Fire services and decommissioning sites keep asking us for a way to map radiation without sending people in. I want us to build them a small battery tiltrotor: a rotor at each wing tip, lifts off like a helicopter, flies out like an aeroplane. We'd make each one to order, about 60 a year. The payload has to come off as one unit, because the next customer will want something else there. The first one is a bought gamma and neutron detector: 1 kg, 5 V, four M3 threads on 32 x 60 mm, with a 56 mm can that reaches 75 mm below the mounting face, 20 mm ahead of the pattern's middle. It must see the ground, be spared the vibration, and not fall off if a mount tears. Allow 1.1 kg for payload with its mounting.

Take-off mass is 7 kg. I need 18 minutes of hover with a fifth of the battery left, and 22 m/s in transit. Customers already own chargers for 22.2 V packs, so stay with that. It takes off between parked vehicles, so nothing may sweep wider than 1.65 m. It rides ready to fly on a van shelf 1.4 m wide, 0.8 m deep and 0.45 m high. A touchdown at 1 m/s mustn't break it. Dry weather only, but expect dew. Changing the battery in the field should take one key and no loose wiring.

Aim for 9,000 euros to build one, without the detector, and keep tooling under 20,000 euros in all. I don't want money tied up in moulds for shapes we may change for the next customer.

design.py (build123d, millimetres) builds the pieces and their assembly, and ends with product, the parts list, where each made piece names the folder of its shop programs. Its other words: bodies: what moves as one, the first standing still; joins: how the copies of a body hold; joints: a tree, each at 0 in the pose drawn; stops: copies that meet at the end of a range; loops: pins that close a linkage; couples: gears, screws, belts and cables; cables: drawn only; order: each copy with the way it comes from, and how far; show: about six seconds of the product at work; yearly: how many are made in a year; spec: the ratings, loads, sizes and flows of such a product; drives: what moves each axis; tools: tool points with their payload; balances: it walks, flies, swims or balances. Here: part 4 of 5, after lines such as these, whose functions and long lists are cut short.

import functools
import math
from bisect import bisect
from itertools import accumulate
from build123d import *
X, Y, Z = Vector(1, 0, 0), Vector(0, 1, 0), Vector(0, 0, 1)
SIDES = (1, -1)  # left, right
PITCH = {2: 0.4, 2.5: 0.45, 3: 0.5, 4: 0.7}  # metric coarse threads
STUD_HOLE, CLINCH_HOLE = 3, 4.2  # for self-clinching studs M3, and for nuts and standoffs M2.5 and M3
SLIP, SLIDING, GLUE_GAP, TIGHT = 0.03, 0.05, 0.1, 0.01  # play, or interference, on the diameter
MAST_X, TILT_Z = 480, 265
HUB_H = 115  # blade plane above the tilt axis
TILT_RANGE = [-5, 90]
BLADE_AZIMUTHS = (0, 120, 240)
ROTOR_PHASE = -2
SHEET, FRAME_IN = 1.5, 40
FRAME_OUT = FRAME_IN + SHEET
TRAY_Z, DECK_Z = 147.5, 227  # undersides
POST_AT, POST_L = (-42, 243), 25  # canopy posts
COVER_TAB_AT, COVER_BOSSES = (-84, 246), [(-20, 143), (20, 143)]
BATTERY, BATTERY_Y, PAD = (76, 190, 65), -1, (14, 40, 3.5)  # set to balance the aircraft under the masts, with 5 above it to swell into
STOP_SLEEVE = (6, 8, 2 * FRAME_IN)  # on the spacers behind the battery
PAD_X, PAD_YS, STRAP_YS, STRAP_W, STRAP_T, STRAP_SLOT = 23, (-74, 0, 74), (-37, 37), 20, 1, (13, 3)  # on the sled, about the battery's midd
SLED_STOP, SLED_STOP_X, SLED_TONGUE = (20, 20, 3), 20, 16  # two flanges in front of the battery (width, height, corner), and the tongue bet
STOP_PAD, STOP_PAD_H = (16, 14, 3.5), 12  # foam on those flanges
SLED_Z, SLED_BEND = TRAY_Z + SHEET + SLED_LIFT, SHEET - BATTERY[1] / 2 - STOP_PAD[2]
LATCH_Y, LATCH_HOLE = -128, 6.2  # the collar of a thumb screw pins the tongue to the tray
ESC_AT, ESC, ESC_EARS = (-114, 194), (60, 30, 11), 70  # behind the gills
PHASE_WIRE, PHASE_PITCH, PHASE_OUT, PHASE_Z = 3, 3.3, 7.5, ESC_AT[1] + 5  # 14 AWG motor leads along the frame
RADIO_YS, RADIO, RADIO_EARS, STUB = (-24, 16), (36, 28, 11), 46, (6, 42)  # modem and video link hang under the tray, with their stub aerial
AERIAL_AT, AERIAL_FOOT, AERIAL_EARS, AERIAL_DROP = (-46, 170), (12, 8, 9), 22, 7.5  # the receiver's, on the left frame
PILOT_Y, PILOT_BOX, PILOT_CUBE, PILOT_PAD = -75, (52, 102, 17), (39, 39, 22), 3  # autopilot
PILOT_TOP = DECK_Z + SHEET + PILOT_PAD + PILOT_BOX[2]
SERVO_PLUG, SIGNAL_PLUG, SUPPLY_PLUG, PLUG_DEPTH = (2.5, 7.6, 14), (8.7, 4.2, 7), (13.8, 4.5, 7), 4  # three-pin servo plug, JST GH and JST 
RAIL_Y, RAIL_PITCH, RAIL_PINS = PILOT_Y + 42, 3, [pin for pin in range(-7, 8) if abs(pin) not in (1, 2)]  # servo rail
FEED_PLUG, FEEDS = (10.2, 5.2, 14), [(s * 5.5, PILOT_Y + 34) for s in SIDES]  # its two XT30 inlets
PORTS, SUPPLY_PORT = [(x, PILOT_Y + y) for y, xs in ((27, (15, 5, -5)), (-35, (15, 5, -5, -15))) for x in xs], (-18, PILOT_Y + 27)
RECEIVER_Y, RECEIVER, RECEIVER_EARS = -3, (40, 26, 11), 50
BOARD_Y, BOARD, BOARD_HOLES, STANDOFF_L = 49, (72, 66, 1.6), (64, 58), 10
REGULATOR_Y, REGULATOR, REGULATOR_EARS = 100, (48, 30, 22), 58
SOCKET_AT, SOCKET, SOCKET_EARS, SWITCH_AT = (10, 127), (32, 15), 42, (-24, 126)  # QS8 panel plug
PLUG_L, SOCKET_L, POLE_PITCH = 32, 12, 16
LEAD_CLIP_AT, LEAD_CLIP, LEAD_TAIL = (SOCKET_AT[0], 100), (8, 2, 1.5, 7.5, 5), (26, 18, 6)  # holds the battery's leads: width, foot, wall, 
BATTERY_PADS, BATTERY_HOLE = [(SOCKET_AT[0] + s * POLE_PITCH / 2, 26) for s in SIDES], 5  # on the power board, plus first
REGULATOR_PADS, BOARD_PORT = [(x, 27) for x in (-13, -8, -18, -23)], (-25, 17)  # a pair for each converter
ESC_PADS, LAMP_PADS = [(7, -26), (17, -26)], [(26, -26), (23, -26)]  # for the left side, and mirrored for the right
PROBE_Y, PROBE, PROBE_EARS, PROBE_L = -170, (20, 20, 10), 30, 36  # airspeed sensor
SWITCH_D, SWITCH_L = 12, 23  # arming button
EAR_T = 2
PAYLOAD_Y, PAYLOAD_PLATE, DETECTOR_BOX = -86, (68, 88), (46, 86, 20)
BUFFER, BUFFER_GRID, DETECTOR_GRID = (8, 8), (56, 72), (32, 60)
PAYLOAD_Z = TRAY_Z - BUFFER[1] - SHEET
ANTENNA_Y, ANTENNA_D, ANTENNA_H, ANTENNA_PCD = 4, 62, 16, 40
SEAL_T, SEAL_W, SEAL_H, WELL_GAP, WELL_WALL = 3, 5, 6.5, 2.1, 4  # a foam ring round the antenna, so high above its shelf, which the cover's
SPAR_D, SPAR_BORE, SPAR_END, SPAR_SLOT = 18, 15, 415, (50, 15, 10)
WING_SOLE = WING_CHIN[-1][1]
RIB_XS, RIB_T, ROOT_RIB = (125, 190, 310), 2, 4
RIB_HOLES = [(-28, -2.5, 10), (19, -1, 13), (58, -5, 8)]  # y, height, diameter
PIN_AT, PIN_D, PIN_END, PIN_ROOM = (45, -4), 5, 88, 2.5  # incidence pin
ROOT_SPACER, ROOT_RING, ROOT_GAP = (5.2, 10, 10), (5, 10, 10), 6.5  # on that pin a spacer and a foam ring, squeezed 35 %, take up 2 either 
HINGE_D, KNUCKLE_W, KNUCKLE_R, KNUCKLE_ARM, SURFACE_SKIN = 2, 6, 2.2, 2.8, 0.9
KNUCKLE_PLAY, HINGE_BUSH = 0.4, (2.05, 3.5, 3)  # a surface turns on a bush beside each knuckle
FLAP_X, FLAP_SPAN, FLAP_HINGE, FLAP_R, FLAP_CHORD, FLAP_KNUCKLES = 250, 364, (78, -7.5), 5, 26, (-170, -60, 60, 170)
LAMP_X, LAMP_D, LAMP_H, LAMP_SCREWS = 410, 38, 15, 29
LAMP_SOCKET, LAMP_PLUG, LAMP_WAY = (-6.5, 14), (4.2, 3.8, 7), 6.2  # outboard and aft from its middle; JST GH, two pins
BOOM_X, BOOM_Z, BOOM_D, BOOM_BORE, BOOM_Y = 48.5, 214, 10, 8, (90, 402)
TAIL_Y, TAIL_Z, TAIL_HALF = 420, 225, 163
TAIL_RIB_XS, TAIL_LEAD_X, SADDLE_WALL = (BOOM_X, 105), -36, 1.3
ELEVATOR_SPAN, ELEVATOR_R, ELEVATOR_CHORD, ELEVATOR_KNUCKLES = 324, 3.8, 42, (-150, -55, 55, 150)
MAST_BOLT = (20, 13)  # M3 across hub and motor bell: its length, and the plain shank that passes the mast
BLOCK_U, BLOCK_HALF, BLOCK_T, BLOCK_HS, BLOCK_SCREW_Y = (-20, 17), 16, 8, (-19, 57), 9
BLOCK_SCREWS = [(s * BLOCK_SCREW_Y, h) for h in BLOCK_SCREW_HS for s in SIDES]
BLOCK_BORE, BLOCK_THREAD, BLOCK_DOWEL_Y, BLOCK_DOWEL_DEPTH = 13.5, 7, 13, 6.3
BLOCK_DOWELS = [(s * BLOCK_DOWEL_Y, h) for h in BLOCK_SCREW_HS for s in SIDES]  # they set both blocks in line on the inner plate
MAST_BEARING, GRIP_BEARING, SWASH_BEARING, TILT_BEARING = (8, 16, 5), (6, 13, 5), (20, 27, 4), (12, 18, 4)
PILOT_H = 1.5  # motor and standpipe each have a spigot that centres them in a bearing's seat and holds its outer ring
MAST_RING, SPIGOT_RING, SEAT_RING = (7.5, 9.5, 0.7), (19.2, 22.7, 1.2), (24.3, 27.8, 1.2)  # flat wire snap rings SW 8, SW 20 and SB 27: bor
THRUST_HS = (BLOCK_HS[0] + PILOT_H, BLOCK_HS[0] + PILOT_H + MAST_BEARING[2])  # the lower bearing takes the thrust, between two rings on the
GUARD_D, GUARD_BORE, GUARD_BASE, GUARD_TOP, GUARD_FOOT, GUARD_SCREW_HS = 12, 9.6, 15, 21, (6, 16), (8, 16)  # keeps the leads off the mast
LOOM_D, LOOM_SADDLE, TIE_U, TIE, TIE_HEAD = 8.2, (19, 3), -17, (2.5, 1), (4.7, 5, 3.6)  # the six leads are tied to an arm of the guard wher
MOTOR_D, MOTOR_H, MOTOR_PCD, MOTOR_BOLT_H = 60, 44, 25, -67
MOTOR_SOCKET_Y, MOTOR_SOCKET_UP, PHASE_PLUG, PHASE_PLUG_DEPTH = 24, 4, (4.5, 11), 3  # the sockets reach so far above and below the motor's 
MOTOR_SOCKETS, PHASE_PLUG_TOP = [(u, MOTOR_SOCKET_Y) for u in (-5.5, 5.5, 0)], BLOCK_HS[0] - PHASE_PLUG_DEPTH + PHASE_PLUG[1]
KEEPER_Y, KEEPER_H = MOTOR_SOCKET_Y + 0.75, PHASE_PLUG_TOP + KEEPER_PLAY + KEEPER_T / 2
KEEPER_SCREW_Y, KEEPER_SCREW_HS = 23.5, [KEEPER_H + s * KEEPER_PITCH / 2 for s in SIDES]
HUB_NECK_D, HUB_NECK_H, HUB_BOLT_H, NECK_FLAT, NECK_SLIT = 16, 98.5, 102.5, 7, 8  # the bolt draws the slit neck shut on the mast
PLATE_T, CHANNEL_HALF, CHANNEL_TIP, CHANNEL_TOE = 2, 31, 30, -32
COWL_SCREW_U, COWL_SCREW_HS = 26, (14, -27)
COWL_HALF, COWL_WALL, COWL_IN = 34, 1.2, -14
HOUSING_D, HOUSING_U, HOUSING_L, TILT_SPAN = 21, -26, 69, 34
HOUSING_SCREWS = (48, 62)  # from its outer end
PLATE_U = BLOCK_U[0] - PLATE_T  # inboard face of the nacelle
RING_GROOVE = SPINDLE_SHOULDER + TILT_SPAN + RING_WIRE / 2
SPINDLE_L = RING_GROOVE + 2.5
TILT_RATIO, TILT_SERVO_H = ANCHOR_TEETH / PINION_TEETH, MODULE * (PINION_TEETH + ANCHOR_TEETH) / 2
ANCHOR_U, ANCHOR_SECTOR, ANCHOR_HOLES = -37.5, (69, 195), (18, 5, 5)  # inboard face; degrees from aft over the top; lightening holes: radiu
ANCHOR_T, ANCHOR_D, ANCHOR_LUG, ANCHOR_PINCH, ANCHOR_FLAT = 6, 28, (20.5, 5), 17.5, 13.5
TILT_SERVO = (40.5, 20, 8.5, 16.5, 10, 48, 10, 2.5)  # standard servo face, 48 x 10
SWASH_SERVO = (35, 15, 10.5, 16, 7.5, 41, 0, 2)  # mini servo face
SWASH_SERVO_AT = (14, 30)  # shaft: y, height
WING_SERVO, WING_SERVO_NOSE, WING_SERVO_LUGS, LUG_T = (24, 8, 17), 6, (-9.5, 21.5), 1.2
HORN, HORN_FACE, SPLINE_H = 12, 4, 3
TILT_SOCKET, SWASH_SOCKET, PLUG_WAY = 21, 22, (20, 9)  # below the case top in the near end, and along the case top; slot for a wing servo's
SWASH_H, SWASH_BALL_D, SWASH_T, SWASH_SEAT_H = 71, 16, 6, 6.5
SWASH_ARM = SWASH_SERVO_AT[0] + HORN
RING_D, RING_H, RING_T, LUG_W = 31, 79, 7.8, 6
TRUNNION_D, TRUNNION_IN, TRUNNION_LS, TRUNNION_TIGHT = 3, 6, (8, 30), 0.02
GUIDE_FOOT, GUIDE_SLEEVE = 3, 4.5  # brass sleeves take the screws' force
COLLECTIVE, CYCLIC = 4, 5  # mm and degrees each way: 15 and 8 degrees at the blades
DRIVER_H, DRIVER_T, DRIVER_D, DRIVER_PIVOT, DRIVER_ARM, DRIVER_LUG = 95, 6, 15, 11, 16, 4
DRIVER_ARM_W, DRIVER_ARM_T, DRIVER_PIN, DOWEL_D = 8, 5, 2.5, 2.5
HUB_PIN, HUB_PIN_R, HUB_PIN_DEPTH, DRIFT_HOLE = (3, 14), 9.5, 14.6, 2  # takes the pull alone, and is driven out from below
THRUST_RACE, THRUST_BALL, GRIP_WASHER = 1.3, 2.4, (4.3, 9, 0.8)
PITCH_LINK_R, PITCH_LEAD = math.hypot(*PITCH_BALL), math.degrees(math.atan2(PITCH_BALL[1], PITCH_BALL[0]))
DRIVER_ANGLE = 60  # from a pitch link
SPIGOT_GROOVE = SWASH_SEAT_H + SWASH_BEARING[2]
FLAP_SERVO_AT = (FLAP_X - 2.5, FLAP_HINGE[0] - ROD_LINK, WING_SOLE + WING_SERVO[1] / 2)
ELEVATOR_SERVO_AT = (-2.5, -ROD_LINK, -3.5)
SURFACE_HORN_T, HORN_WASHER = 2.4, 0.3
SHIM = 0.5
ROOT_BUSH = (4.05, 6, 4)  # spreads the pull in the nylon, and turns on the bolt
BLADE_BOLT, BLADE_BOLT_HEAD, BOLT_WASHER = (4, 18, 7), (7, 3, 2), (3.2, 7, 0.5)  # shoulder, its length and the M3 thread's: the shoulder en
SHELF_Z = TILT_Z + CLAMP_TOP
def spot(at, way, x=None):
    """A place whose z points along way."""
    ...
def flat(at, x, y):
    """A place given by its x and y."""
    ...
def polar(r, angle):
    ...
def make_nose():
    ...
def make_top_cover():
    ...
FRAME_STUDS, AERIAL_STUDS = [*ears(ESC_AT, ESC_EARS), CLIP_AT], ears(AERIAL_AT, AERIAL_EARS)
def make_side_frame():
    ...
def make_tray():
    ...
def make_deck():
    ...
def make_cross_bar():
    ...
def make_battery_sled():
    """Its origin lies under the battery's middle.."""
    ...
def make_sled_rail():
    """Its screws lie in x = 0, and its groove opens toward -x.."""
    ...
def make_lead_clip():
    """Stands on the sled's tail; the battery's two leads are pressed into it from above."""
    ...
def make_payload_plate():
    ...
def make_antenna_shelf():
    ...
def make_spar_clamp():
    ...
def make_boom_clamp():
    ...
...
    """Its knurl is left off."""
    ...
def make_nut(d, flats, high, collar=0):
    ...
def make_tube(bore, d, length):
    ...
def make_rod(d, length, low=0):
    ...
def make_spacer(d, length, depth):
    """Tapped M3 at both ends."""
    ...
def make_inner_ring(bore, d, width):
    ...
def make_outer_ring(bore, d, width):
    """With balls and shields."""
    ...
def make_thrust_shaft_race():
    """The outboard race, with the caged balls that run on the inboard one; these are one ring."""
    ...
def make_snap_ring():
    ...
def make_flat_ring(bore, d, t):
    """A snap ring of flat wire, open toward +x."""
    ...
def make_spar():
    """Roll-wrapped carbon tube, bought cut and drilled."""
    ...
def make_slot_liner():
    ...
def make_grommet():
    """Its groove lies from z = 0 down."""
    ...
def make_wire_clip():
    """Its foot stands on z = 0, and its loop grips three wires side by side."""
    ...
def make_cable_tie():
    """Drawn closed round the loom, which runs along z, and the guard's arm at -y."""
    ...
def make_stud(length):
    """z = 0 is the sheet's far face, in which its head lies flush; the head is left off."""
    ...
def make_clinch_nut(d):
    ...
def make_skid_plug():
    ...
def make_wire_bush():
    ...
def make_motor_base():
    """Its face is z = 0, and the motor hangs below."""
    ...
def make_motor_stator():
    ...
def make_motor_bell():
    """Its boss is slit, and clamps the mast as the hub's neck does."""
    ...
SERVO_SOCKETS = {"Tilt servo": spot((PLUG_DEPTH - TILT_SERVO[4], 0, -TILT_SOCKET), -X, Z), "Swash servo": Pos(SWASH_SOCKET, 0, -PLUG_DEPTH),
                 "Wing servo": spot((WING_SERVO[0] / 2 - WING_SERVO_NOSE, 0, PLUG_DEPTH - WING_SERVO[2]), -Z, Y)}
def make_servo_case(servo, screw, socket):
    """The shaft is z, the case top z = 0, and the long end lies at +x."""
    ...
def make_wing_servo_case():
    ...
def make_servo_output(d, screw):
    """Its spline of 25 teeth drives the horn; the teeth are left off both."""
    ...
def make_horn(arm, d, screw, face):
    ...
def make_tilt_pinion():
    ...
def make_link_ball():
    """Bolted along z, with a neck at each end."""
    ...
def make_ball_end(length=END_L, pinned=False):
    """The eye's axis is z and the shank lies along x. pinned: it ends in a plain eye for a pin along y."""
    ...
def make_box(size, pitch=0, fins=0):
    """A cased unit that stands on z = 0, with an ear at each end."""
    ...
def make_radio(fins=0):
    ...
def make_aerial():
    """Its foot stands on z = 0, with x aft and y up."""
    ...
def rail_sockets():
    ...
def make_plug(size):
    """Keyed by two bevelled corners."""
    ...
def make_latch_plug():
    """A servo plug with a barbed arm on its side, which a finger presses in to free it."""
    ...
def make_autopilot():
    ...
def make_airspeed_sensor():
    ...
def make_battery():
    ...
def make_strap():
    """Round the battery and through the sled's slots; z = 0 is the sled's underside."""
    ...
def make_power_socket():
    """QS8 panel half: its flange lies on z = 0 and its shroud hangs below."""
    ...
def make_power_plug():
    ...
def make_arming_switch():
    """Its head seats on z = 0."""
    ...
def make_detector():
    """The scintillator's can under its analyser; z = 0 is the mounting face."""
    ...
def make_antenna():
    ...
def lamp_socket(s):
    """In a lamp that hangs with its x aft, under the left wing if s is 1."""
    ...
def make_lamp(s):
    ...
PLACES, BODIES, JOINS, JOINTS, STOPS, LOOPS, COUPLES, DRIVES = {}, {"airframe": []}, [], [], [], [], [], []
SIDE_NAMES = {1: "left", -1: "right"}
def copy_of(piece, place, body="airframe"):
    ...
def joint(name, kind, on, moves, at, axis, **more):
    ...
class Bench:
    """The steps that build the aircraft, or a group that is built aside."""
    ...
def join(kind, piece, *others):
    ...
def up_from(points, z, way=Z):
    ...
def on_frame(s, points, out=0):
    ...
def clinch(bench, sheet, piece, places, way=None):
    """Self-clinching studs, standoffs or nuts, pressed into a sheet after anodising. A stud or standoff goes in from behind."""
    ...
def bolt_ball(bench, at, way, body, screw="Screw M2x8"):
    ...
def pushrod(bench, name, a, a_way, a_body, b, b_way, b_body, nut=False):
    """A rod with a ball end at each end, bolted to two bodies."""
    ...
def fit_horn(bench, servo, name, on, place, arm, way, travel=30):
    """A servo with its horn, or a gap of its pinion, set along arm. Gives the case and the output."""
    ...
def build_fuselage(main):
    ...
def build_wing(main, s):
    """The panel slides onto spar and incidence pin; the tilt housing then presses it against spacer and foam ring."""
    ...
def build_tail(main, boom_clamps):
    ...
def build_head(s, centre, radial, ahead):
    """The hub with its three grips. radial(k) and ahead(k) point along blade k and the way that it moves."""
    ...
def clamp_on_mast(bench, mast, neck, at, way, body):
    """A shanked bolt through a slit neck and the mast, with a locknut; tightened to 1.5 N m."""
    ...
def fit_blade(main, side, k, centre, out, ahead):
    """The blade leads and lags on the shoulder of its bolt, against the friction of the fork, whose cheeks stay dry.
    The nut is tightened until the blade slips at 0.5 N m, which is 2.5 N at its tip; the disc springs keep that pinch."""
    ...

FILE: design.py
def build_nacelle(main, s):
    side, U = SIDE_NAMES[s], X * s
    nacelle, rotor, slider, fixed, turning = (f"{side} {name}" for name in ("nacelle", "rotor", "swash ball", "fixed ring", "turning ring"))
    P = lambda u, y, h: Vector(s * (MAST_X + u), y, TILT_Z + h)
    way = lambda angle: U * polar(1, angle)[0] + Y * polar(1, angle)[1]
    radial = lambda k: way(ROTOR_PHASE + BLADE_AZIMUTHS[k])
    ahead = lambda k: way(ROTOR_PHASE + BLADE_AZIMUTHS[k] - 90)
    bench = Bench(nacelle, nacelle)

    # Motor, mast and bearings
    low, high, top = BLOCK_HS[0] + BLOCK_T, BLOCK_HS[1] - BLOCK_T, BLOCK_HS[1]
    bearing = [("Mast bearing outer", nacelle), ("Mast bearing inner", rotor)]
    blocks = [bench.put("Bearing block", spot(P(0, 0, low), -Z, U))]
    lower = bench.unit(bearing, Pos(P(0, 0, THRUST_HS[0])), -Z)
    join("press", blocks[0], lower[0])
    mast = bench.put("Mast", spot(P(0, 0, 0), Z, radial(0)), Z, 70, rotor)
    for h, end, travel in ((THRUST_HS[0] - MAST_RING[2], -Z, 60), (THRUST_HS[1], Z, 140)):
        join("snap", mast, bench.put("Mast ring", spot(P(0, 0, h), Z, radial(0) * end.Z), end, travel, rotor))
    face = P(0, 0, BLOCK_HS[0])
    motor = bench.step([copy_of("Motor base", Pos(face), nacelle), copy_of("Motor stator", Pos(face), nacelle), copy_of("Motor bell", spot(face, Z, radial(0)), rotor)], -Z, 60)
    bench.screws("Screw M3x12", [Pos(P(u, y, low)) for u, y in motor_screws()])
    clamp_on_mast(bench, mast, motor[2], P(0, 0, MOTOR_BOLT_H), -radial(0), rotor)  # its nut balances the hub's
    guard = bench.put("Mast guard", spot(P(0, 0, 0), Z, U), Z, 140)
    cap = Bench(f"{side} upper block", nacelle)
    blocks.append(cap.put("Bearing block", spot(P(0, 0, high), Z, U)))
    upper = cap.unit(bearing, spot(P(0, 0, top - PILOT_H), -Z), Z)
    join("press", blocks[1], upper[0])
    cap.put("Standpipe", spot(P(0, 0, top), Z, U), Z)
    cap.screws("Screw M3x12", [spot(P(u, y, high), -Z) for u, y in motor_screws()])
    join("press", mast, lower[1], upper[1])  # a push fit, so that the upper bearing finds its own height
    bench.take(cap, Z, 80)

    # Inner plate with the tilt spindle: its dowels set the blocks in line
    for k, (y, h) in enumerate(BLOCK_DOWELS):
        join("press", blocks[k // 2], bench.put("Dowel 2.5x8", spot(P(BLOCK_U[0] + BLOCK_DOWEL_DEPTH, y, h), -U), -U, 10))
    inner = Bench(f"{side} inner plate", nacelle)
    inner.put("Inner plate", flat(P(BLOCK_U[0] - PLATE_T / 2, 0, 0), Y, Z))
    spindle = inner.put("Tilt spindle", spot(P(PLATE_U, 0, 0), -U, Y), -U)
    inner.screws("Button screw M3x5", [spot(P(BLOCK_U[0], y, h), U) for y, h in flange_screws()])
    join("press", spindle, inner.put("Wire bush", spot(P(BLOCK_U[0], 0, 0), U), U))
    bench.take(inner, -U, 40)
    bench.screws("Button screw M3x8", [spot(P(PLATE_U, y, h), -U) for y, h in BLOCK_SCREWS])

    # Swash servos in their channel
    channel, servos, sockets, outer = Bench(f"{side} channel", nacelle), {}, {}, BLOCK_U[1] + PLATE_T
    sheet = channel.put("Servo channel", spot(P(0, 0, 0), Z, U))
    for fore in SIDES:
        clinch(channel, sheet, "Clinch nut M2.5", [spot(P(COWL_SCREW_U, fore * (CHANNEL_HALF - PLATE_T), h), Y * -fore) for h in COWL_SCREW_HS], Y * -fore)
    channel.screws("Swash nut plate", [spot(P(outer, 0, h), U, Y) for y, h in SWASH_SERVO_SCREWS if y > 0])
    for fore, end in ((-1, "front"), (1, "rear")):
        place = spot(P(BLOCK_U[1] - SWASH_SERVO[2], fore * SWASH_SERVO_AT[0], SWASH_SERVO_AT[1]), -U, -Z)
        servos[fore], horn_on = fit_horn(channel, "Swash servo", f"{side} {end} horn", nacelle, place, Y * fore, -U)
        sockets[fore], holes = place * SERVO_SOCKETS["Swash servo"], [(y, h) for y, h in SWASH_SERVO_SCREWS if y * fore > 0]
        channel.screws("Button screw M2.5x8", [spot(P(BLOCK_U[1] - SWASH_SERVO[7], *at), -U) for at in holes])
        horn_on()
    bench.take(channel, U, 50)
    bench.screws("Button screw M3x8", [spot(P(outer, y, h), U) for y, h in BLOCK_SCREWS[:2]])
    bench.screws("Tapping screw 2.2x6.5", [spot(P(outer, 0, h), U) for h in GUARD_SCREW_HS])

    # Swashplate, guide and driver
    swash, pivot = Bench(f"{side} swashplate", fixed), P(0, 0, SWASH_H)
    ring = swash.put("Fixed ring", spot(pivot, Z, U))
    swash.put("Swash ball", spot(pivot, Z, U), Z, body=slider)
    join("press", ring, *[swash.put(f"Dowel 3x{length}", spot(pivot + out * TRUNNION_IN, out), out, 10) for length, out in zip(TRUNNION_LS, (-U, U))])
    drive_angle = ROTOR_PHASE - PITCH_LEAD - DRIVER_ANGLE
    out, across = way(drive_angle), way(drive_angle + 90)
    rim = Bench(turning, turning)
    seat = rim.put("Turning ring", spot(P(0, 0, RING_H), Z, out))
    rings = rim.unit([("Swash bearing inner", fixed), ("Swash bearing outer", turning)], Pos(pivot + Z * SWASH_SEAT_H), -Z)
    join("press", seat, rings[1])
    join("snap", seat, rim.put("Seat ring", spot(pivot + Z * (SWASH_SEAT_H - SEAT_RING[2]), Z, out), -Z))
    swash.take(rim, Z)
    join("press", ring, rings[0])
    join("snap", ring, swash.put("Spigot ring", spot(pivot + Z * SPIGOT_GROOVE, Z, U), Z))
    bench.take(swash, Z, 60)
    bench.put("Swash guide", spot(P(0, 0, 0), Z, U), U)
    bench.screws("Guide sleeve", [spot(P(outer, y, h), U) for y, h in BLOCK_SCREWS[2:]])
    bench.screws("Button screw M3x10", [spot(P(outer + GUIDE_FOOT, y, h), U) for y, h in BLOCK_SCREWS[2:]])
    for fore, end in ((-1, "front"), (1, "rear")):
        pushrod(bench, f"{side} {end} rod", P(0, fore * SWASH_ARM, SWASH_SERVO_AT[1]), -U, f"{side} {end} horn", pivot + Y * fore * SWASH_ARM, Y * fore, fixed)

    arm, link = f"{side} driver arm", f"{side} driver link"
    shoulder = P(0, 0, DRIVER_H) + out * DRIVER_PIVOT
    elbow, ball = shoulder + out * DRIVER_ARM, P(0, 0, RING_H) + out * PITCH_LINK_R
    rise = (elbow - ball).normalized()
    driver = Bench(f"{side} driver", arm)
    collar = driver.put("Driver collar", flat(P(0, 0, DRIVER_H), out, across), body=rotor)
    fork = driver.put("Driver arm", spot(shoulder, across, out), out, 12)
    pins = [driver.put("Dowel 2.5x8", spot(shoulder - across * DRIVER_ARM_W / 2, across), across, 12)]
    driver.step([copy_of("Driver link", flat(ball, rise, across), link), copy_of("Driver ball", spot(ball, out), turning)], out, 12)
    join("press", fork, *pins, driver.put("Dowel 2.5x8", spot(elbow - across * DRIVER_ARM_W / 2, across), across, 12))
    bench.take(driver, Z, 50)
    join("press", collar, bench.put("Dowel 2.5x14", spot(P(0, 0, DRIVER_H) - radial(0) * (DRIVER_D - 1) / 2, radial(0)), radial(0), 20, rotor))
    bolt_ball(bench, ball, out, turning)

    # Rotor head and pitch links
    centre = P(0, 0, HUB_H)
    head, hub = build_head(s, centre, radial, ahead)
    bench.take(head, Z, 30)
    clamp_on_mast(bench, mast, hub, P(0, 0, HUB_BOLT_H), radial(0), rotor)
    for k in range(3):
        foot = way(ROTOR_PHASE + BLADE_AZIMUTHS[k] - PITCH_LEAD)
        pushrod(bench, f"{side} pitch link {k + 1}", P(0, 0, RING_H) + foot * PITCH_LINK_R, foot, turning, centre + foot * PITCH_LINK_R, ahead(k), f"{side} grip {k + 1}")

    # Tilt servo with its pinion
    pinion, place = f"{side} tilt pinion", spot(P(PLATE_U - TILT_SERVO[2], 0, TILT_SERVO_H), -U, Y)
    tilt_servo, pinion_on = fit_horn(bench, "Tilt servo", pinion, nacelle, place, -Z, -U)
    for y in sorted({y for y, _ in TILT_SERVO_SCREWS}):
        bench.put("Tilt nut plate", spot(P(BLOCK_U[0], y, TILT_SERVO_H), U, Z), Y * math.copysign(1, y), 20)
    bench.screws("Button screw M3x8", [spot(P(PLATE_U - TILT_SERVO[7], y, h), -U) for y, h in TILT_SERVO_SCREWS])
    gear, _ = pinion_on()

    # Tilt bearings in their housing, with the fixed sector
    pivot_unit, bearing = Bench(f"{side} tilt housing"), [("Tilt bearing outer", "airframe"), ("Tilt bearing inner", nacelle)]
    housing = pivot_unit.put("Tilt housing", spot(P(HOUSING_U, 0, 0), -U, -Z))
    rings = pivot_unit.unit(bearing, spot(P(HOUSING_U, 0, 0), -U), U) + pivot_unit.unit(bearing, spot(P(HOUSING_U - TILT_SPAN, 0, 0), U), -U, 50)
    join("press", housing, rings[0], rings[2])
    join("press", spindle, rings[1], rings[3])  # a push fit between shoulder and snap ring
    middle = P(ANCHOR_U + ANCHOR_T / 2, 0, 0)
    anchor = pivot_unit.put("Tilt anchor", flat(middle, Y, Z), U)
    join("clamp", housing, anchor)
    pivot_unit.screws("Button screw M3x6", [spot(middle - Z * ANCHOR_FLAT, -Z)])
    pivot_unit.screws("Screw M3x10", [Pos(middle + (0, ANCHOR_PINCH, ANCHOR_LUG[1]))])
    bench.take(pivot_unit, -U, 50)
    join("snap", spindle, bench.put("Snap ring", spot(P(PLATE_U - RING_GROOVE, 0, 0), -U), -U, 45))

    # On the wing: the loom's plugs come through the spindle one by one; they are secured, and the loom is tied, before the cowl goes on
    main.take(bench, U, 70)
    main.screws("Button screw M3x5", [spot(P(HOUSING_U - u, 0, -HOUSING_D / 2), -Z) for u in HOUSING_SCREWS])  # their tips stay 0.7 under the wires' way
    for u, y in MOTOR_SOCKETS:
        join("press", motor[0], main.put("Phase plug", Pos(P(u, y, BLOCK_HS[0] - PHASE_PLUG_DEPTH)), body=nacelle, path=[Z * 8, Y * 30]))
    main.put("Plug keeper", flat(P(0, 0, KEEPER_H), U, Y), Y, 20, nacelle)
    main.screws("Tapping screw 2.2x6.5", [spot(P(outer, KEEPER_SCREW_Y, h), U) for h in KEEPER_SCREW_HS], nacelle)
    for fore in SIDES:
        join("snap", servos[fore][0], main.put("Latch plug", sockets[fore], body=nacelle, path=[U * -5, Y * 40 * fore]))
    join("snap", tilt_servo[0], main.put("Latch plug", place * SERVO_SOCKETS["Tilt servo"], -Y, 35, nacelle))
    join("tie", main.put("Cable tie", flat(P(TIE_U, 0, 0), Y, Z), body=nacelle, in_place="tied"), guard)
    main.put("Cowl", spot(P(0, 0, 0), Z, U), U, 70, nacelle)
    main.screws("Button screw M2.5x8", [spot(P(COWL_SCREW_U, fore * COWL_HALF, h), Y * fore) for fore in SIDES for h in COWL_SCREW_HS], nacelle)
    sole = TILT_Z + WING_SOLE
    lamp, place = Bench(f"{side} lamp"), spot((s * LAMP_X, 0, sole), -Z, Y)
    join("press", lamp.put("Red lamp" if s > 0 else "Green lamp", place), *lamp.screws("Lamp plug", [place * lamp_socket(s)]))
    main.take(lamp, -Z, 30)
    main.screws("Tapping screw 2.2x9.5", up_from([(s * LAMP_X, fore * LAMP_SCREWS / 2) for fore in SIDES], sole - 3.5, -Z))
    for k in range(3):
        fit_blade(main, side, k, centre, radial(k), ahead(k))

    joint(f"{side} tilt", "hinge", "airframe", nacelle, P(HOUSING_U - TILT_SPAN / 2, 0, 0), X, range=TILT_RANGE)
    COUPLES.append({"follows": pinion, "drive": f"{side} tilt", "ratio": -s * TILT_RATIO, "between": [gear, anchor], "planet": True})
    joint(rotor, "hinge", nacelle, rotor, P(0, 0, (low + high) / 2), Z * -s)
    joint(f"{side} collective", "slide", nacelle, slider, pivot, Z, range=[-COLLECTIVE, COLLECTIVE])
    joint(f"{side} cyclic", "hinge", slider, fixed, pivot, X, range=[-CYCLIC, CYCLIC])
    joint(turning, "hinge", fixed, turning, pivot + Z * (SWASH_SEAT_H + 2), Z * -s)
    joint(arm, "hinge", rotor, arm, shoulder, across)
    joint(link, "hinge", arm, link, elbow, across)
    LOOPS.append({"between": [link, turning], "type": "ball", "at": ball, "axis": rise})
    DRIVES.extend([
        {"joint": f"{side} tilt", "by": tilt_servo, "rated": 4.3, "peak": 10, "speed": 130},  # 1.5 and 3.6 at the servo, through 3 to 1 at 96 %; full cyclic asks 3.9
        {"joint": rotor, "by": [motor[1], motor[2]], "rated": 1.3, "peak": 2.2, "speed": 28800},  # hover, with the wing's download: 39 N for 1.2 at 4300 rpm; climb: 50 N for 1.55 at 4800, where each grip pulls 920 N
        {"joint": f"{side} collective", "by": servos[-1], "with": f"{side} cyclic", "rated": 50, "peak": 150, "speed": 150},  # both servos together: hover asks 30, full pitch 54 for seconds
        {"joint": f"{side} cyclic", "by": servos[1], "with": f"{side} collective", "rated": 1.3, "peak": 3.9, "speed": 330}])  # the same two, against each other


def close_up(main):
    """A battery change takes the nose's two screws, the power plug and the thumb screw."""
    pack, top = Bench("battery"), SLED_Z + SHEET
    sled = pack.put("Battery sled", Pos(0, BATTERY_Y, SLED_Z))
    clinch(pack, sled, "Clinch nut M3", up_from([LEAD_CLIP_AT], SLED_Z, -Z), -Z)
    pack.put("Lead clip", Pos(*LEAD_CLIP_AT, top), Z)
    pack.screws("Button screw M3x5", up_from([LEAD_CLIP_AT], top + LEAD_CLIP[1]))
    join("glue", sled, *[pack.put("Battery pad", Pos(s * PAD_X, BATTERY_Y + y, top), Z) for s in SIDES for y in PAD_YS])
    join("glue", sled, *[pack.put("Stop pad", spot((s * SLED_STOP_X, BATTERY_Y + SLED_BEND - SHEET, SLED_Z + STOP_PAD_H), Y, X), Y) for s in SIDES])
    battery = pack.put("Battery", Pos(0, BATTERY_Y, top + PAD[2]), Z)
    for y in STRAP_YS:
        join("tie", pack.put("Battery strap", Pos(0, BATTERY_Y + y, SLED_Z), in_place="tied"), battery, sled)  # closed by hook and loop
    main.take(pack, -Y, 290)
    main.put("Thumb screw", Pos(0, LATCH_Y, TRAY_Z + SHEET), path=[Z * 15, Y * -80])
    main.put("Aerial", spot((FRAME_OUT, *AERIAL_AT), X, Y), X)
    main.screws("Locknut M3", on_frame(1, AERIAL_STUDS, EAR_T))
    join("press", "Power socket-1", main.put("Power plug", Pos(*SOCKET_AT, DECK_Z + SHEET - 2), -Z))  # this plug and the autopilot's hold by their sprung contacts and pull out by hand
    for piece, sockets in (("Servo plug", rail_sockets()), ("Feed plug", FEEDS), ("Signal plug", PORTS), ("Supply plug", [SUPPLY_PORT])):
        join("press", "Autopilot-1", *main.step([copy_of(piece, Pos(*at, PILOT_TOP - PLUG_DEPTH)) for at in sockets], Z, 20))
    main.put("Top cover", Pos(), Z, 100)
    main.screws("Tapping screw 2.9x9.5", up_from(COVER_BOSSES, DECK_Z, -Z))
    for s in SIDES:
        main.screws("Button screw M3x5", on_frame(s, [COVER_TAB_AT], 2))
    main.put("Nose", Pos(), -Y, 220)
    for s in SIDES:
        main.screws("Button screw M3x6", on_frame(s, [POST_AT], POST_L + 2))


def build_aircraft():
    main = Bench()
    boom_clamps = build_fuselage(main)
    for s in SIDES:
        build_wing(main, s)
        build_nacelle(main, s)
    build_tail(main, boom_clamps)
    close_up(main)
    return main.steps


ORDER = build_aircraft()


def copies(name, piece):
    return [place * piece for place in PLACES[name]]


# ======== Cables

BLACK, RED = "black rubber", "red rubber"
BATTERY_WIRE, ESC_WIRE, REGULATOR_WIRE, LAMP_WIRE = 6.3, 3.6, 2.3, 1.2  # single cores in silicone: 8, 12, 18 and 26 AWG
FEED_PAIR, HEAVY_LEAD, SERVO_WIRE, SIGNAL_WIRE = 4, 2.4, 2, 2  # twisted cores in PTFE: two of 18 AWG; three of 22 or six of 26; three of 24; six of 28
FEED_Z = 245.5  # the servo supply runs under the spar, 60 below the compass
COAX = 1.3
PHASE_WAYS = [(1.6, -0.6), (-1.6, -0.6), (0, 2.1)]  # (y, z) in the bore of spar and spindle, where the six leads fill 8.2 of 9.6
PHASE_TURNS, SERVO_TURN = [(-7.5, -1.5), (-9.7, 2), (-9, 4.8)], -9.6  # past the tie: where each phase turns aft, with its height at the motor's socket, and where the swash leads turn
SERVO_WAYS = {"tilt": (0, -2.8), "front": (-2.5, 1.8), "rear": (2.5, 1.8)}
BOARD_TOP, PLUG_OUT = DECK_Z + STANDOFF_L + BOARD[2], SERVO_PLUG[2] - PLUG_DEPTH


def cable(d, finish, corners, s=1, tilting=()):
    """A lead through rounded corners, mirrored if s is -1. tilting: its further corners, in the nacelle."""
    nacelle = [(MAST_X + u, y, TILT_Z + h) for u, y, h in tilting]
    points = [Vector(s * x, y, z) for x, y, z in [*corners, *nacelle]]
    bodies = ["airframe"] * len(corners) + [f"{SIDE_NAMES[s]} nacelle"] * len(nacelle)
    ways, runs = [(b - a).normalized() for a, b in zip(points, points[1:])], [(b - a).length for a, b in zip(points, points[1:])]
    turns = [0, *(math.tan(math.radians(a.get_angle(b)) / 2) for a, b in zip(ways, ways[1:])), 0]
    through = [[bodies[0], points[0], ways[0]]]
    for k in range(1, len(points) - 1):
        reach = turns[k] * min((5 if k < len(corners) else 3.1) * d, *(runs[j] / max(turns[j] + turns[j + 1], 0.001) for j in (k - 1, k)))
        through += [[bodies[k], points[k] - ways[k - 1] * reach, ways[k - 1]], [bodies[k], points[k] + ways[k] * reach, ways[k]]]
    through.append([bodies[-1], points[-1], ways[-1]])
    return {"d": d, "finish": finish, "through": [b for a, b in zip([None] + through, through) if not a or (b[1] - a[1]).length > 0.5]}


def from_rail(pin, top):
    x = pin * RAIL_PITCH
    return [(x, RAIL_Y, PILOT_TOP - PLUG_DEPTH + SERVO_PLUG[2]), (x, RAIL_Y, top)]


def from_port(port, top):
    return [(*port, PILOT_TOP - PLUG_DEPTH + SIGNAL_PLUG[2]), (*port, top)]


def from_board(pad, top):
    return [(pad[0], BOARD_Y + pad[1], z) for z in (BOARD_TOP, top)]


def into_spar(y, z, start):
    """From in front of the spar, through its slot and along its bore."""
    x = SPAR_SLOT[0] - 2 - y
    return [(x, start, TILT_Z + z), (x, y, TILT_Z + z)]


def side_cables(s):
    """To one wing and its nacelle."""
    esc_x, esc_y, esc_z, bore = FRAME_OUT + PHASE_OUT, ESC_AT[0] + ESC[0] / 2, ESC_AT[1], PLATE_U - SPINDLE_L - 6
    out = []
    for k, (pad, finish) in enumerate(zip(ESC_PADS, (RED, BLACK))):
        high, low = 240.5 + 5 * k, esc_z - 11 + 5 * k
        out.append(cable(ESC_WIRE, finish, [*from_board(pad, 253), (29 + 2 * k, -20, high), (29 + 2 * k, -61, high), (56, -61 - k, high), (55, -58 - 5 * k, low), (esc_x, esc_y + 5, low), (esc_x, esc_y, low)], s))
    for k, ((y, z), (turn, high), socket) in enumerate(zip(PHASE_WAYS, PHASE_TURNS, MOTOR_SOCKETS)):
        drop, low = -26 - PHASE_PITCH * k, PHASE_Z + PHASE_PITCH * k
        out.append(cable(PHASE_WIRE, BLACK, [(esc_x, esc_y, low), (esc_x, drop, low), *into_spar(y, z, drop)], s,
                         [(bore, y, z), (turn, y, z), (*socket, high), (*socket, PHASE_PLUG_TOP)]))
    tilt_u, (y, z) = PLATE_U - TILT_SERVO[2] + TILT_SOCKET, SERVO_WAYS["tilt"]
    ends = {"tilt": [(tilt_u, y, z), (tilt_u, -28, z), (tilt_u, -28, TILT_SERVO_H), (tilt_u, -TILT_SERVO[4] - PLUG_OUT, TILT_SERVO_H)]}
    for end, fore in (("front", -1), ("rear", 1)):
        socket = (fore * SWASH_SERVO_AT[0], SWASH_SERVO_AT[1] - SWASH_SOCKET)
        ends[end] = [(SERVO_TURN, *SERVO_WAYS[end]), (SERVO_TURN, *socket), (BLOCK_U[1] - SWASH_SERVO[2] - PLUG_OUT, *socket)]
    for k, (name, (y, z)) in enumerate(SERVO_WAYS.items()):
        top, way = 280 - 2.5 * k, into_spar(y, z, -44 - 2.5 * k)
        out.append(cable(HEAVY_LEAD if name == "tilt" else SERVO_WIRE, BLACK, [*from_rail(4 + k, top), (way[0][0], -54 - 2.5 * k, top), *way], s, [(bore, y, z), *ends[name]]))
    out.append(cable(SERVO_WIRE, BLACK, [*from_rail(7, 270), (esc_x, -70, 270), (esc_x, esc_y - 4, 222), (esc_x, esc_y - 4, esc_z + ESC[1] / 2)], s))
    flap_y, flap_z, (x, y, z) = RIB_HOLES[1][0], TILT_Z + RIB_HOLES[1][1], FLAP_SERVO_AT
    for k, (pad, finish) in enumerate(zip(LAMP_PADS, (RED, BLACK))):
        lamp_x, lamp_y, low = LAMP_X + LAMP_SOCKET[0], LAMP_SOCKET[1] + 0.6 - LAMP_WIRE * k, 243 + 1.5 * k
        out.append(cable(LAMP_WIRE, finish, [*from_board(pad, low), (48 - 1.5 * k, BOARD_Y + pad[1], low), (48 - 1.5 * k, lamp_y, flap_z), (lamp_x, lamp_y, flap_z), (lamp_x, lamp_y, TILT_Z + WING_SOLE - PLUG_DEPTH + LAMP_PLUG[2])], s))
    lead = (y + WING_SERVO[0] / 2 - WING_SERVO_NOSE, TILT_Z + z)
    out.append(cable(SERVO_WIRE, BLACK, [*from_rail(3, 268), (26, -17, 268), (26, -17, 252), (26, 25, 252), (38, 27, 248), (51, 24, 248), (51, flap_y, flap_z), (RIB_XS[1] + 7, flap_y, flap_z), (x - 35, *lead), (x - WING_SERVO[2] - PLUG_OUT, *lead)], s))
    x, y, z = FRAME_OUT + 3, RADIO_YS[s < 0] - 9, TRAY_Z - 19  # modem left, video link right
    out.append(cable(SIGNAL_WIRE, BLACK, [*from_port(PORTS[3], 260), (x, -158, 253), (x, -158, 173), (x, -84, 173), (x, -66, 143), (x, y, 143), (x, y, z - 2), (12, y, z - 2), (12, y, TRAY_Z - RADIO[2])], s))
    return out

def fuselage_cables():
    out, regulator_top, outside = [], DECK_Z + SHEET + REGULATOR[2], FRAME_OUT + 6.5
    clip_end, lead_z = LEAD_CLIP_AT[1] + LEAD_CLIP[0] / 2, SLED_Z + SHEET + LEAD_CLIP[3]
    for (x, y), finish in zip(BATTERY_PADS, (RED, BLACK)):
        out.append(cable(BATTERY_WIRE, finish, [(x, BATTERY_Y + BATTERY[1] / 2, lead_z), (x, clip_end, lead_z), (x, SOCKET_AT[1], lead_z), (x, SOCKET_AT[1], DECK_Z + SHEET - 2 - PLUG_L)]))
        out.append(cable(BATTERY_WIRE, finish, [*from_board((x, y), 266), (x, SOCKET_AT[1], 266), (x, SOCKET_AT[1], DECK_Z + SHEET + 7)]))
    for (x, y), finish in zip(REGULATOR_PADS, (RED, BLACK) * 2):
        out.append(cable(REGULATOR_WIRE, finish, [*from_board((x, y), 260), (x, REGULATOR_Y - 7.5, 260), (x, REGULATOR_Y - 7.5, regulator_top)]))
    for (x, y), s, outlet in zip(FEEDS, SIDES, (SOCKET_AT[0], -4)):
        start, lane = PILOT_TOP - PLUG_DEPTH + FEED_PLUG[2], s * (FEED_PAIR + 0.5) / 2
        out.append(cable(FEED_PAIR, BLACK, [(x, y, start), (x, y, start + 12.5), (x, y + 25, start + 12.5), (x, y + 25, FEED_Z), (lane, 12, FEED_Z), (lane, 35, FEED_Z), (outlet, 62, FEED_Z), (outlet, REGULATOR_Y - REGULATOR[1] / 2, FEED_Z)]))
    port, receiver, (x, y, z) = (BOARD_PORT[0], BOARD_Y + BOARD_PORT[1]), (PORTS[0][0], RECEIVER_Y - 10), ELEVATOR_SERVO_AT
    lead, boom_end = (TAIL_Y + y + WING_SERVO[0] / 2 - WING_SERVO_NOSE, TAIL_Z + z), BOOM_Y[1] + 9
    front, aerial_x = [(outside, -155, 256), (outside, -155, 166)], FRAME_OUT + 6
    return out + [
        cable(SIGNAL_WIRE, BLACK, [*from_port(PORTS[0], 285), (*receiver, 285), (*receiver, DECK_Z + SHEET + RECEIVER[2])]),
        cable(SIGNAL_WIRE, BLACK, [*from_port(PORTS[1], 287), (0, ANTENNA_Y, 287), (0, ANTENNA_Y, SHELF_Z + SHEET)]),
        cable(HEAVY_LEAD, BLACK, [*from_port(SUPPLY_PORT, 284), (*port, 281), (*port, BOARD_TOP)]),
        cable(SIGNAL_WIRE, BLACK, [*from_port(PORTS[2], 288), (-28, 20, 286), (SWITCH_AT[0] - 2.5, SWITCH_AT[1], 266), (SWITCH_AT[0] - 2.5, SWITCH_AT[1], DECK_Z + SWITCH_L)]),
        cable(SIGNAL_WIRE, BLACK, [*from_port(PORTS[4], 266), *front, (outside - 6, PROBE_Y + 6.5, TRAY_Z - 7), (PROBE[0] / 2, PROBE_Y + 6.5, TRAY_Z - 7)]),
        cable(SIGNAL_WIRE, BLACK, [*from_port(PORTS[4], 266), *front, (outside, -104, 166), (outside, PAYLOAD_Y, PAYLOAD_Z - 16), (DETECTOR_BOX[0] / 2, PAYLOAD_Y, PAYLOAD_Z - 16)], -1),
        cable(SERVO_WIRE, BLACK, [*from_rail(0, 277), (-15, -13, 277), (-15, -13, 243), (-19, 8, 243), (-30, 31, 248), (-BOOM_X, 31, 242), (-BOOM_X, 66, BOOM_Z), (-BOOM_X, boom_end, BOOM_Z), (TAIL_LEAD_X, boom_end, BOOM_Z - 5),
                                  (TAIL_LEAD_X, lead[0], BOOM_Z - 5), (TAIL_LEAD_X, *lead), (x - WING_SERVO[2] - PLUG_OUT, *lead)]),
        cable(COAX, BLACK, [(12, RECEIVER_Y, DECK_Z + SHEET + RECEIVER[2]), (12, RECEIVER_Y, 243.5), (19, 8, 243.5), (30, 31, 248), (aerial_x, 31, 242), (aerial_x, 31, AERIAL_AT[1] + 9), (aerial_x, AERIAL_AT[0], AERIAL_AT[1] + 9),
                            (aerial_x, AERIAL_AT[0], AERIAL_AT[1] + AERIAL_FOOT[1] / 2)])]


# Rails
#   22.2 V, 60 A in hover (1081 W at the shafts at 85 %, and 50 W for servos and avionics), 85 A in a climb, and 127 A for seconds with all drives at their peak:
#     battery with its protection and a 125 A fuse, 8 AWG, QS8 anti-spark plug of 150 A, power board for 130 A with its shunt, two 80 A speed controllers;
#     each lamp has its own pair of cores from the board, fused there at 0.5 A
#   7.4 V, 8 A with all servos at their rated load, and 21 A with all at their peak (tilt 2 x 5, swash 4 x 2.1, surfaces 3 x 0.7): servo regulator with two converters of 15 A behind ideal diodes,
#     either of which flies the aircraft alone; each has its own 10 A fuse on the power board, its own pair of cores from there, and a twisted pair of 18 AWG with an XT30 plug to the autopilot's servo rail
#   5 V, 2.6 A of 3: converter on the power board, its input fused at 2 A, by two pins of 2 A each way to the supply port, with the signals for pack voltage and current;
#     the other ports pass it on, 0.8 A at most on each
# Servo rail, plus for left and minus for right: 0 elevator, through the right boom; 3 flaperon;
#   4 tilt, 5 and 6 swash servos, through spar and spindle beside the motor's three phases; 7 speed controller
# Ports: 1 receiver, whose aerial stands out on the left, 2 satellite antenna, 3 arming button, 4 modem, 5 airspeed, 6 detector, 7 video link
# The looms stay in spar, wings and boom, and unplug at every motor, servo and lamp; each plug passes its way alone. The plugs at the small units in the fuselage are left off
# Each nacelle's loom is tied where it leaves the spindle, so that the tilt twists it along the spar and not at the plugs
# Stop: the arming button and the radio cut take the signal from both speed controllers; the QS8 plug, reached from below, cuts everything
CABLES = [*fuselage_cables(), *side_cables(1), *side_cables(-1)]


if __name__ == "__main__":
    assembly = Compound(children=[
        *copies("Nose", make_nose()),  # Nose
        *copies("Top cover", make_top_cover()),  # Top cover
        *copies("Side frame", make_side_frame()),  # Side frame
        *copies("Tray", make_tray()),  # Tray
        *copies("Deck", make_deck()),  # Deck
        *copies("Cross bar", make_cross_bar()),  # Cross bar
        *copies("Battery sled", make_battery_sled()),  # Battery sled
        *copies("Sled rail", make_sled_rail()),  # Sled rail
        *copies("Lead clip", make_lead_clip()),  # Lead clip
        *copies("Payload plate", make_payload_plate()),  # Payload plate
        *copies("Antenna shelf", make_antenna_shelf()),  # Antenna shelf
        *copies("Spar clamp", make_spar_clamp()),  # Spar clamp
        *copies("Boom clamp", make_boom_clamp()),  # Boom clamp
        *copies("Bow", make_bow()),  # Bow
        *copies("Skid", make_skid()),  # Skid
        *copies("Left wing", make_left_wing()),  # Left wing
        *copies("Right wing", make_right_wing()),  # Right wing
        *copies("Flaperon", make_flaperon()),  # Flaperon
        *copies("Tailplane", make_tailplane()),  # Tailplane
        *copies("Elevator", make_elevator()),  # Elevator
        *copies("Fin", make_fin()),  # Fin
        *copies("Tail tip", make_tail_tip()),  # Tail tip
        *copies("Spar insert", make_spar_insert()),  # Spar insert
        *copies("Tilt housing", make_tilt_housing()),  # Tilt housing
        *copies("Tilt spindle", make_tilt_spindle()),  # Tilt spindle
        *copies("Tilt anchor", make_tilt_anchor()),  # Tilt anchor
        *copies("Bearing block", make_bearing_block()),  # Bearing block
        *copies("Inner plate", make_inner_plate()),  # Inner plate
        *copies("Servo channel", make_servo_channel()),  # Servo channel
        *copies("Tilt nut plate", make_tilt_nut_plate()),  # Tilt nut plate
        *copies("Swash nut plate", make_swash_nut_plate()),  # Swash nut plate
        *copies("Swash guide", make_swash_guide()),  # Swash guide
        *copies("Cowl", make_cowl()),  # Cowl
        *copies("Mast", make_mast()),  # Mast
        *copies("Mast guard", make_mast_guard()),  # Mast guard
        *copies("Plug keeper", make_plug_keeper()),  # Plug keeper
        *copies("Standpipe", make_standpipe()),  # Standpipe
        *copies("Swash ball", make_swash_ball()),  # Swash ball
        *copies("Fixed ring", make_fixed_ring()),  # Fixed ring
        *copies("Turning ring", make_turning_ring()),  # Turning ring
        *copies("Driver collar", make_driver_collar()),  # Driver collar
        *copies("Driver arm", make_driver_arm()),  # Driver arm
        *copies("Hub", make_hub()),  # Hub
        *copies("Head plate", make_head_plate()),  # Head plate
        *copies("Feathering spindle", make_feathering_spindle()),  # Feathering spindle
        *copies("Grip", make_grip()),  # Grip
        *copies("Grip spacer", make_grip_spacer()),  # Grip spacer
        *copies("Left blade", make_left_blade()),  # Left blade
        *copies("Right blade", make_right_blade()),  # Right blade
        *copies("Power board", make_power_board()),  # Power board
        *copies("Spar", make_spar()),  # Spar
        *copies("Slot liner", make_slot_liner()),  # Slot liner
        *copies("Root spacer", make_tube(*ROOT_SPACER)),  # Root spacer
        *copies("Root ring", make_tube(*ROOT_RING)),  # Root ring
        *copies("Boom", make_tube(BOOM_BORE, BOOM_D, BOOM_Y[1] - BOOM_Y[0])),  # Boom
        *copies("Incidence pin", make_rod(PIN_D, 2 * PIN_END)),  # Incidence pin
        *copies("Flaperon rod", make_rod(HINGE_D, FLAP_SPAN)),  # Flaperon rod
        *copies("Elevator rod", make_rod(HINGE_D, ELEVATOR_SPAN)),  # Elevator rod
        *copies("Hinge bush", make_tube(*HINGE_BUSH)),  # Hinge bush
        *copies("Skid plug", make_skid_plug()),  # Skid plug
        *copies("Frame spacer", make_spacer(6, 2 * FRAME_IN, 8)),  # Frame spacer
        *copies("Canopy post", make_spacer(6, POST_L, 8)),  # Canopy post
        *copies("Board spacer", make_tube(3, CLINCH_HOLE, STANDOFF_L)),  # Board spacer
        *copies("Buffer", make_spacer(*BUFFER, 3)),  # Buffer
        *copies("Detector", make_detector()),  # Detector
        *copies("Battery", make_battery()),  # Battery
        *copies("Battery pad", make_box(PAD)),  # Battery pad
        *copies("Stop pad", make_box(STOP_PAD)),  # Stop pad
        *copies("Battery stop", make_tube(*STOP_SLEEVE)),  # Battery stop
        *copies("Battery strap", make_strap()),  # Battery strap
        *copies("Power socket", make_power_socket()),  # Power socket
        *copies("Power plug", make_power_plug()),  # Power plug
        *copies("Arming switch", make_arming_switch()),  # Arming switch
        *copies("Arming button", make_rod(9, 2.8, -1)),  # Arming button
        *copies("Switch nut", make_nut(SWITCH_D, 14, 3)),  # Switch nut
        *copies("Servo plug", make_plug(SERVO_PLUG)),  # Servo plug
        *copies("Latch plug", make_latch_plug()),  # Latch plug
        *copies("Feed plug", make_plug(FEED_PLUG)),  # Feed plug
        *copies("Phase plug", make_rod(*PHASE_PLUG)),  # Phase plug
        *copies("Lamp plug", make_plug(LAMP_PLUG)),  # Lamp plug
        *copies("Signal plug", make_plug(SIGNAL_PLUG)),  # Signal plug
        *copies("Supply plug", make_plug(SUPPLY_PLUG)),  # Supply plug
        *copies("Autopilot", make_autopilot()),  # Autopilot
        *copies("Autopilot pad", make_box((PILOT_BOX[0] - 4, 9, PILOT_PAD))),  # Autopilot pad
        *copies("Receiver", make_box(RECEIVER, RECEIVER_EARS)),  # Receiver
        *copies("Aerial", make_aerial()),  # Aerial
        *copies("Modem", make_radio()),  # Modem
        *copies("Video link", make_radio(5)),  # Video link
        *copies("Servo regulator", make_box(REGULATOR, REGULATOR_EARS, 6)),  # Servo regulator
        *copies("Speed controller", make_box(ESC, ESC_EARS, 6)),  # Speed controller
        *copies("Airspeed sensor", make_airspeed_sensor()),  # Airspeed sensor
        *copies("Satellite antenna", make_antenna()),  # Satellite antenna
        *copies("Antenna seal", make_tube(ANTENNA_D + GLUE_GAP, ANTENNA_D + 2 * SEAL_T, SEAL_W)),  # Antenna seal
        *copies("Red lamp", make_lamp(1)),  # Red lamp
        *copies("Green lamp", make_lamp(-1)),  # Green lamp
        *copies("Motor base", make_motor_base()),  # Motor base
        *copies("Motor stator", make_motor_stator()),  # Motor stator
        *copies("Motor bell", make_motor_bell()),  # Motor bell
        *copies("Tilt servo case", make_servo_case(TILT_SERVO, 3, SERVO_SOCKETS["Tilt servo"])),  # Tilt servo case
        *copies("Tilt servo output", make_servo_output(6, 3)),  # Tilt servo output
        *copies("Tilt pinion", make_tilt_pinion()),  # Tilt pinion
        *copies("Swash servo case", make_servo_case(SWASH_SERVO, 2.5, SERVO_SOCKETS["Swash servo"])),  # Swash servo case
        *copies("Swash servo output", make_servo_output(5, 2)),  # Swash servo output
        *copies("Wing servo case", make_wing_servo_case()),  # Wing servo case
        *copies("Wing servo output", make_servo_output(5, 2)),  # Wing servo output
        *copies("Servo horn", make_horn(HORN, 5, 2, HORN_FACE)),  # Servo horn
        *copies("Ball end", make_ball_end()),  # Ball end
        *copies("Link ball", make_link_ball()),  # Link ball
        *copies("Driver link", make_ball_end(math.hypot(DRIVER_PIVOT + DRIVER_ARM - PITCH_LINK_R, DRIVER_H - RING_H), pinned=True)),  # Driver link
        *copies("Driver ball", make_link_ball()),  # Driver ball
        *copies("Link rod 20", make_rod(2, 20, -20)),  # Link rod 20
        *copies("Link rod 25", make_rod(2, 25, -25)),  # Link rod 25
        *copies("Mast bearing inner", make_inner_ring(*MAST_BEARING)),  # Mast bearing inner
        *copies("Mast bearing outer", make_outer_ring(*MAST_BEARING)),  # Mast bearing outer
        *copies("Tilt bearing inner", make_inner_ring(*TILT_BEARING)),  # Tilt bearing inner
        *copies("Tilt bearing outer", make_outer_ring(*TILT_BEARING)),  # Tilt bearing outer
        *copies("Swash bearing inner", make_inner_ring(*SWASH_BEARING)),  # Swash bearing inner
        *copies("Swash bearing outer", make_outer_ring(*SWASH_BEARING)),  # Swash bearing outer
        *copies("Grip bearing inner", make_inner_ring(*GRIP_BEARING)),  # Grip bearing inner
        *copies("Grip bearing outer", make_outer_ring(*GRIP_BEARING)),  # Grip bearing outer
        *copies("Thrust housing race", make_tube(GRIP_BEARING[0] + 0.2, GRIP_BEARING[1] - SLIP, THRUST_RACE)),  # Thrust housing race
        *copies("Thrust shaft race", make_thrust_shaft_race()),  # Thrust shaft race
        *copies("Inner shim", make_tube(GRIP_BEARING[0] + SLIDING, 8, SHIM)),  # Inner shim
        *copies("Wire bush", make_wire_bush()),  # Wire bush
        *copies("Grommet", make_grommet()),  # Grommet
        *copies("Wire clip", make_wire_clip()),  # Wire clip
        *copies("Cable tie", make_cable_tie()),  # Cable tie
        *copies("Guide sleeve", make_tube(3.2, GUIDE_SLEEVE, GUIDE_FOOT)),  # Guide sleeve
        *copies("Blade bush", make_tube(*ROOT_BUSH)),  # Blade bush
        *copies("Spindle pin", make_rod(*HUB_PIN)),  # Spindle pin
        *copies("Snap ring", make_snap_ring()),  # Snap ring
        *copies("Mast ring", make_flat_ring(*MAST_RING)),  # Mast ring
        *copies("Spigot ring", make_flat_ring(*SPIGOT_RING)),  # Spigot ring
        *copies("Seat ring", make_flat_ring(*SEAT_RING)),  # Seat ring
        *copies("Dowel 2.5x14", make_rod(2.5, 14)),  # Dowel 2.5x14
        *copies("Dowel 2.5x8", make_rod(2.5, 8)),  # Dowel 2.5x8
        *copies("Dowel 3x8", make_rod(3, 8)),  # Dowel 3x8
        *copies("Dowel 3x30", make_rod(3, 30)),  # Dowel 3x30
        *copies("Screw M2x6", make_screw("ISO4762", 2, 6)),  # Screw M2x6
        *copies("Screw M2x8", make_screw("ISO4762", 2, 8)),  # Screw M2x8
        *copies("Screw M2x12", make_screw("ISO4762", 2, 12)),  # Screw M2x12
        *copies("Screw M3x8", make_screw("ISO4762", 3, 8)),  # Screw M3x8
        *copies("Screw M3x10", make_screw("ISO4762", 3, 10)),  # Screw M3x10
        *copies("Screw M3x12", make_screw("ISO4762", 3, 12)),  # Screw M3x12
        *copies("Screw M3x20", make_screw("ISO4762", 3, 20)),  # Screw M3x20
        *copies("Mast bolt", make_screw("ISO4762", 3, MAST_BOLT[0])),  # Mast bolt
        *copies("Blade bolt", make_blade_bolt()),  # Blade bolt
        *copies("Disc spring", make_disc_spring()),  # Disc spring
        *copies("Button screw M2.5x8", make_screw("ISO7380", 2.5, 8)),  # Button screw M2.5x8
        *copies("Button screw M3x4", make_screw("ISO7380", 3, 4)),  # Button screw M3x4
        *copies("Button screw M3x5", make_screw("ISO7380", 3, 5)),  # Button screw M3x5
        *copies("Button screw M3x6", make_screw("ISO7380", 3, 6)),  # Button screw M3x6
        *copies("Button screw M3x8", make_screw("ISO7380", 3, 8)),  # Button screw M3x8
        *copies("Button screw M3x10", make_screw("ISO7380", 3, 10)),  # Button screw M3x10
        *copies("Button screw M4x8", make_screw("ISO7380", 4, 8)),  # Button screw M4x8
        *copies("Tapping screw 2.2x6.5", make_screw("TAPPING", 2.2, 6.5)),  # Tapping screw 2.2x6.5
        *copies("Tapping screw 2.2x9.5", make_screw("TAPPING", 2.2, 9.5)),  # Tapping screw 2.2x9.5
        *copies("Tapping screw 2.9x9.5", make_screw("TAPPING", 2.9, 9.5)),  # Tapping screw 2.9x9.5
        *copies("Thumb screw", make_thumb_screw()),  # Thumb screw
        *copies("Locknut M2", make_nut(2, 4, 1.6, 0.6)),  # Locknut M2
        *copies("Stud M3x8", make_stud(8)),  # Stud M3x8
        *copies("Stud M3x12", make_stud(12)),  # Stud M3x12
        *copies("Stud M3x18", make_stud(18)),  # Stud M3x18
        *copies("Clinch nut M2.5", make_clinch_nut(2.5)),  # Clinch nut M2.5
        *copies("Clinch nut M3", make_clinch_nut(3)),  # Clinch nut M3
        *copies("Washer M2", make_tube(2.2, 5, HORN_WASHER)),  # Washer M2
        *copies("Locknut M3", make_nut(3, 5.5, 2.4, 1.6)),  # Locknut M3
        *copies("Washer M3", make_tube(*BOLT_WASHER)),  # Washer M3
        *copies("Washer M4", make_tube(*GRIP_WASHER)),  # Washer M4
    ])


def thread(d, start, end, male=False):
    return {"male": male, "d": d, "pitch": PITCH[d], "from": start, "to": end}


def both_ends(length, depth):
    return [thread(3, (0, 0, 0), (0, 0, depth)), thread(3, (0, 0, length), (0, 0, length - depth))]


def bought(what, material, finish, grams, **more):
    return {"bought": what, "material": material, "finish": finish, "grams": grams, **more}


def both(**moves):
    return {f"{side} {name}": value for side in SIDE_NAMES.values() for name, value in moves.items()}


def blades(lead):
    return both(**{f"blade {k + 1}": lead for k in range(3)})


WHITE, DARK, DARK_METAL, BRIGHT = "#e4e4e8 paint", "#363d3c paint", "#303635 anodised", "clear anodised aluminium"
MOTOR = "brushless outrunner motor 5224, 260 KV, 22.2 V 1100 W, bore 8 with a clamping boss"
BIG_SERVO = "hobby servo low profile 60 g, brushless, 300 degrees, 7.4 V, 4.4 N m, limited to 5 A"
MINI_SERVO = "hobby servo mini 35 g, digital, 7.4 V, 0.9 N m"
THIN_SERVO = "hobby servo thin wing 10 g, digital, 7.4 V, 0.5 N m"
BALL_JOINT, DRIVER_JOINT = "rod end M2, nylon ball link with 4.8 ball", "swashplate driver link, rod end with 4.8 ball"
BUTTON = "panel push button 12 mm, momentary, flush, 2 A"
THRUST = "thrust ball bearing F6-13M, 6 x 13 x 5"

product = {
    "name": "Twin tiltrotor VTOL drone with radiation detector",
    "yearly": 60,
    "pieces": {
        "Nose": {"folder": "nose", "material": "PA12", "finish": WHITE, "inside": "black paint"},
        "Top cover": {"folder": "top_cover", "material": "PA12", "finish": WHITE, "inside": "black paint"},
        "Side frame": {"folder": "side_frame", "material": "aluminium 6061-T6", "finish": DARK_METAL},
        "Tray": {"folder": "tray", "material": "aluminium 6061-T6", "finish": DARK_METAL},
        "Deck": {"folder": "deck", "material": "aluminium 6061-T6", "finish": DARK_METAL},
        "Cross bar": {"folder": "cross_bar", "material": "aluminium 6061-T6", "finish": DARK_METAL},
        "Battery sled": {"folder": "battery_sled", "material": "aluminium 5052-H32", "finish": DARK_METAL},
        "Sled rail": {"folder": "sled_rail", "material": "PA12", "finish": "black plastic"},
        "Lead clip": {"folder": "lead_clip", "material": "PA12", "finish": "black plastic"},
        "Payload plate": {"folder": "payload_plate", "material": "aluminium 6061-T6", "finish": DARK_METAL},
        "Antenna shelf": {"folder": "antenna_shelf", "material": "aluminium 6061-T6", "finish": DARK_METAL},
        "Spar clamp": {"folder": "spar_clamp", "material": "aluminium 6061-T6", "finish": DARK_METAL},
        "Boom clamp": {"folder": "boom_clamp", "material": "aluminium 6061-T6", "finish": DARK_METAL},
        "Bow": {"folder": "bow", "material": "aluminium 7075-T6", "finish": DARK_METAL},
        "Skid": {"folder": "skid", "material": "aluminium 7075-T6", "finish": DARK_METAL},
        "Left wing": {"folder": "left_wing", "material": "PA12", "finish": WHITE},
        "Right wing": {"folder": "right_wing", "material": "PA12", "finish": WHITE},
        "Flaperon": {"folder": "flaperon", "material": "PA12", "finish": WHITE},
        "Tailplane": {"folder": "tailplane", "material": "PA12", "finish": DARK},
        "Elevator": {"folder": "elevator", "material": "PA12", "finish": DARK},
        "Fin": {"folder": "fin", "material": "aluminium 6061-T6", "finish": DARK_METAL},
        "Tail tip": {"folder": "tail_tip", "material": "PA12", "finish": DARK},
        "Spar insert": {"folder": "spar_insert", "material": "aluminium 7075-T6", "finish": BRIGHT},
        "Tilt housing": {"folder": "tilt_housing", "material": "aluminium 7075-T6", "finish": DARK_METAL},
        "Tilt spindle": {"folder": "tilt_spindle", "material": "titanium grade 2", "finish": "titanium"},
        "Tilt anchor": {"folder": "tilt_anchor", "material": "case-hardening steel 16MnCr5", "finish": "blackened steel"},
        "Bearing block": {"folder": "bearing_block", "material": "aluminium 6061-T6", "finish": DARK_METAL},
        "Inner plate": {"folder": "inner_plate", "material": "aluminium 7075-T6", "finish": DARK_METAL},
        "Servo channel": {"folder": "servo_channel", "material": "aluminium 5052-H32", "finish": DARK_METAL},
        "Tilt nut plate": {"folder": "tilt_nut_plate", "material": "aluminium 7075-T6", "finish": DARK_METAL},
        "Swash nut plate": {"folder": "swash_nut_plate", "material": "aluminium 7075-T6", "finish": DARK_METAL},
        "Swash guide": {"folder": "swash_guide", "material": "PA12", "finish": "black plastic"},
        "Cowl": {"folder": "cowl", "material": "PA12", "finish": DARK},
        "Mast": {"folder": "mast", "material": "alloy steel 42CrMo4", "finish": "polished steel"},
        "Mast guard": {"folder": "mast_guard", "material": "PA12", "finish": "black plastic"},
        "Plug keeper": {"folder": "plug_keeper", "material": "PA12", "finish": "black plastic"},
        "Standpipe": {"folder": "standpipe", "material": "aluminium 7075-T6", "finish": DARK_METAL},
        "Swash ball": {"folder": "swash_ball", "material": "phosphor bronze", "finish": "bronze"},
        "Fixed ring": {"folder": "fixed_ring", "material": "aluminium 7075-T6", "finish": BRIGHT},
        "Turning ring": {"folder": "turning_ring", "material": "aluminium 7075-T6", "finish": BRIGHT},
        "Driver collar": {"folder": "driver_collar", "material": "aluminium 7075-T6", "finish": BRIGHT},
        "Driver arm": {"folder": "driver_arm", "material": "aluminium 7075-T6", "finish": BRIGHT},
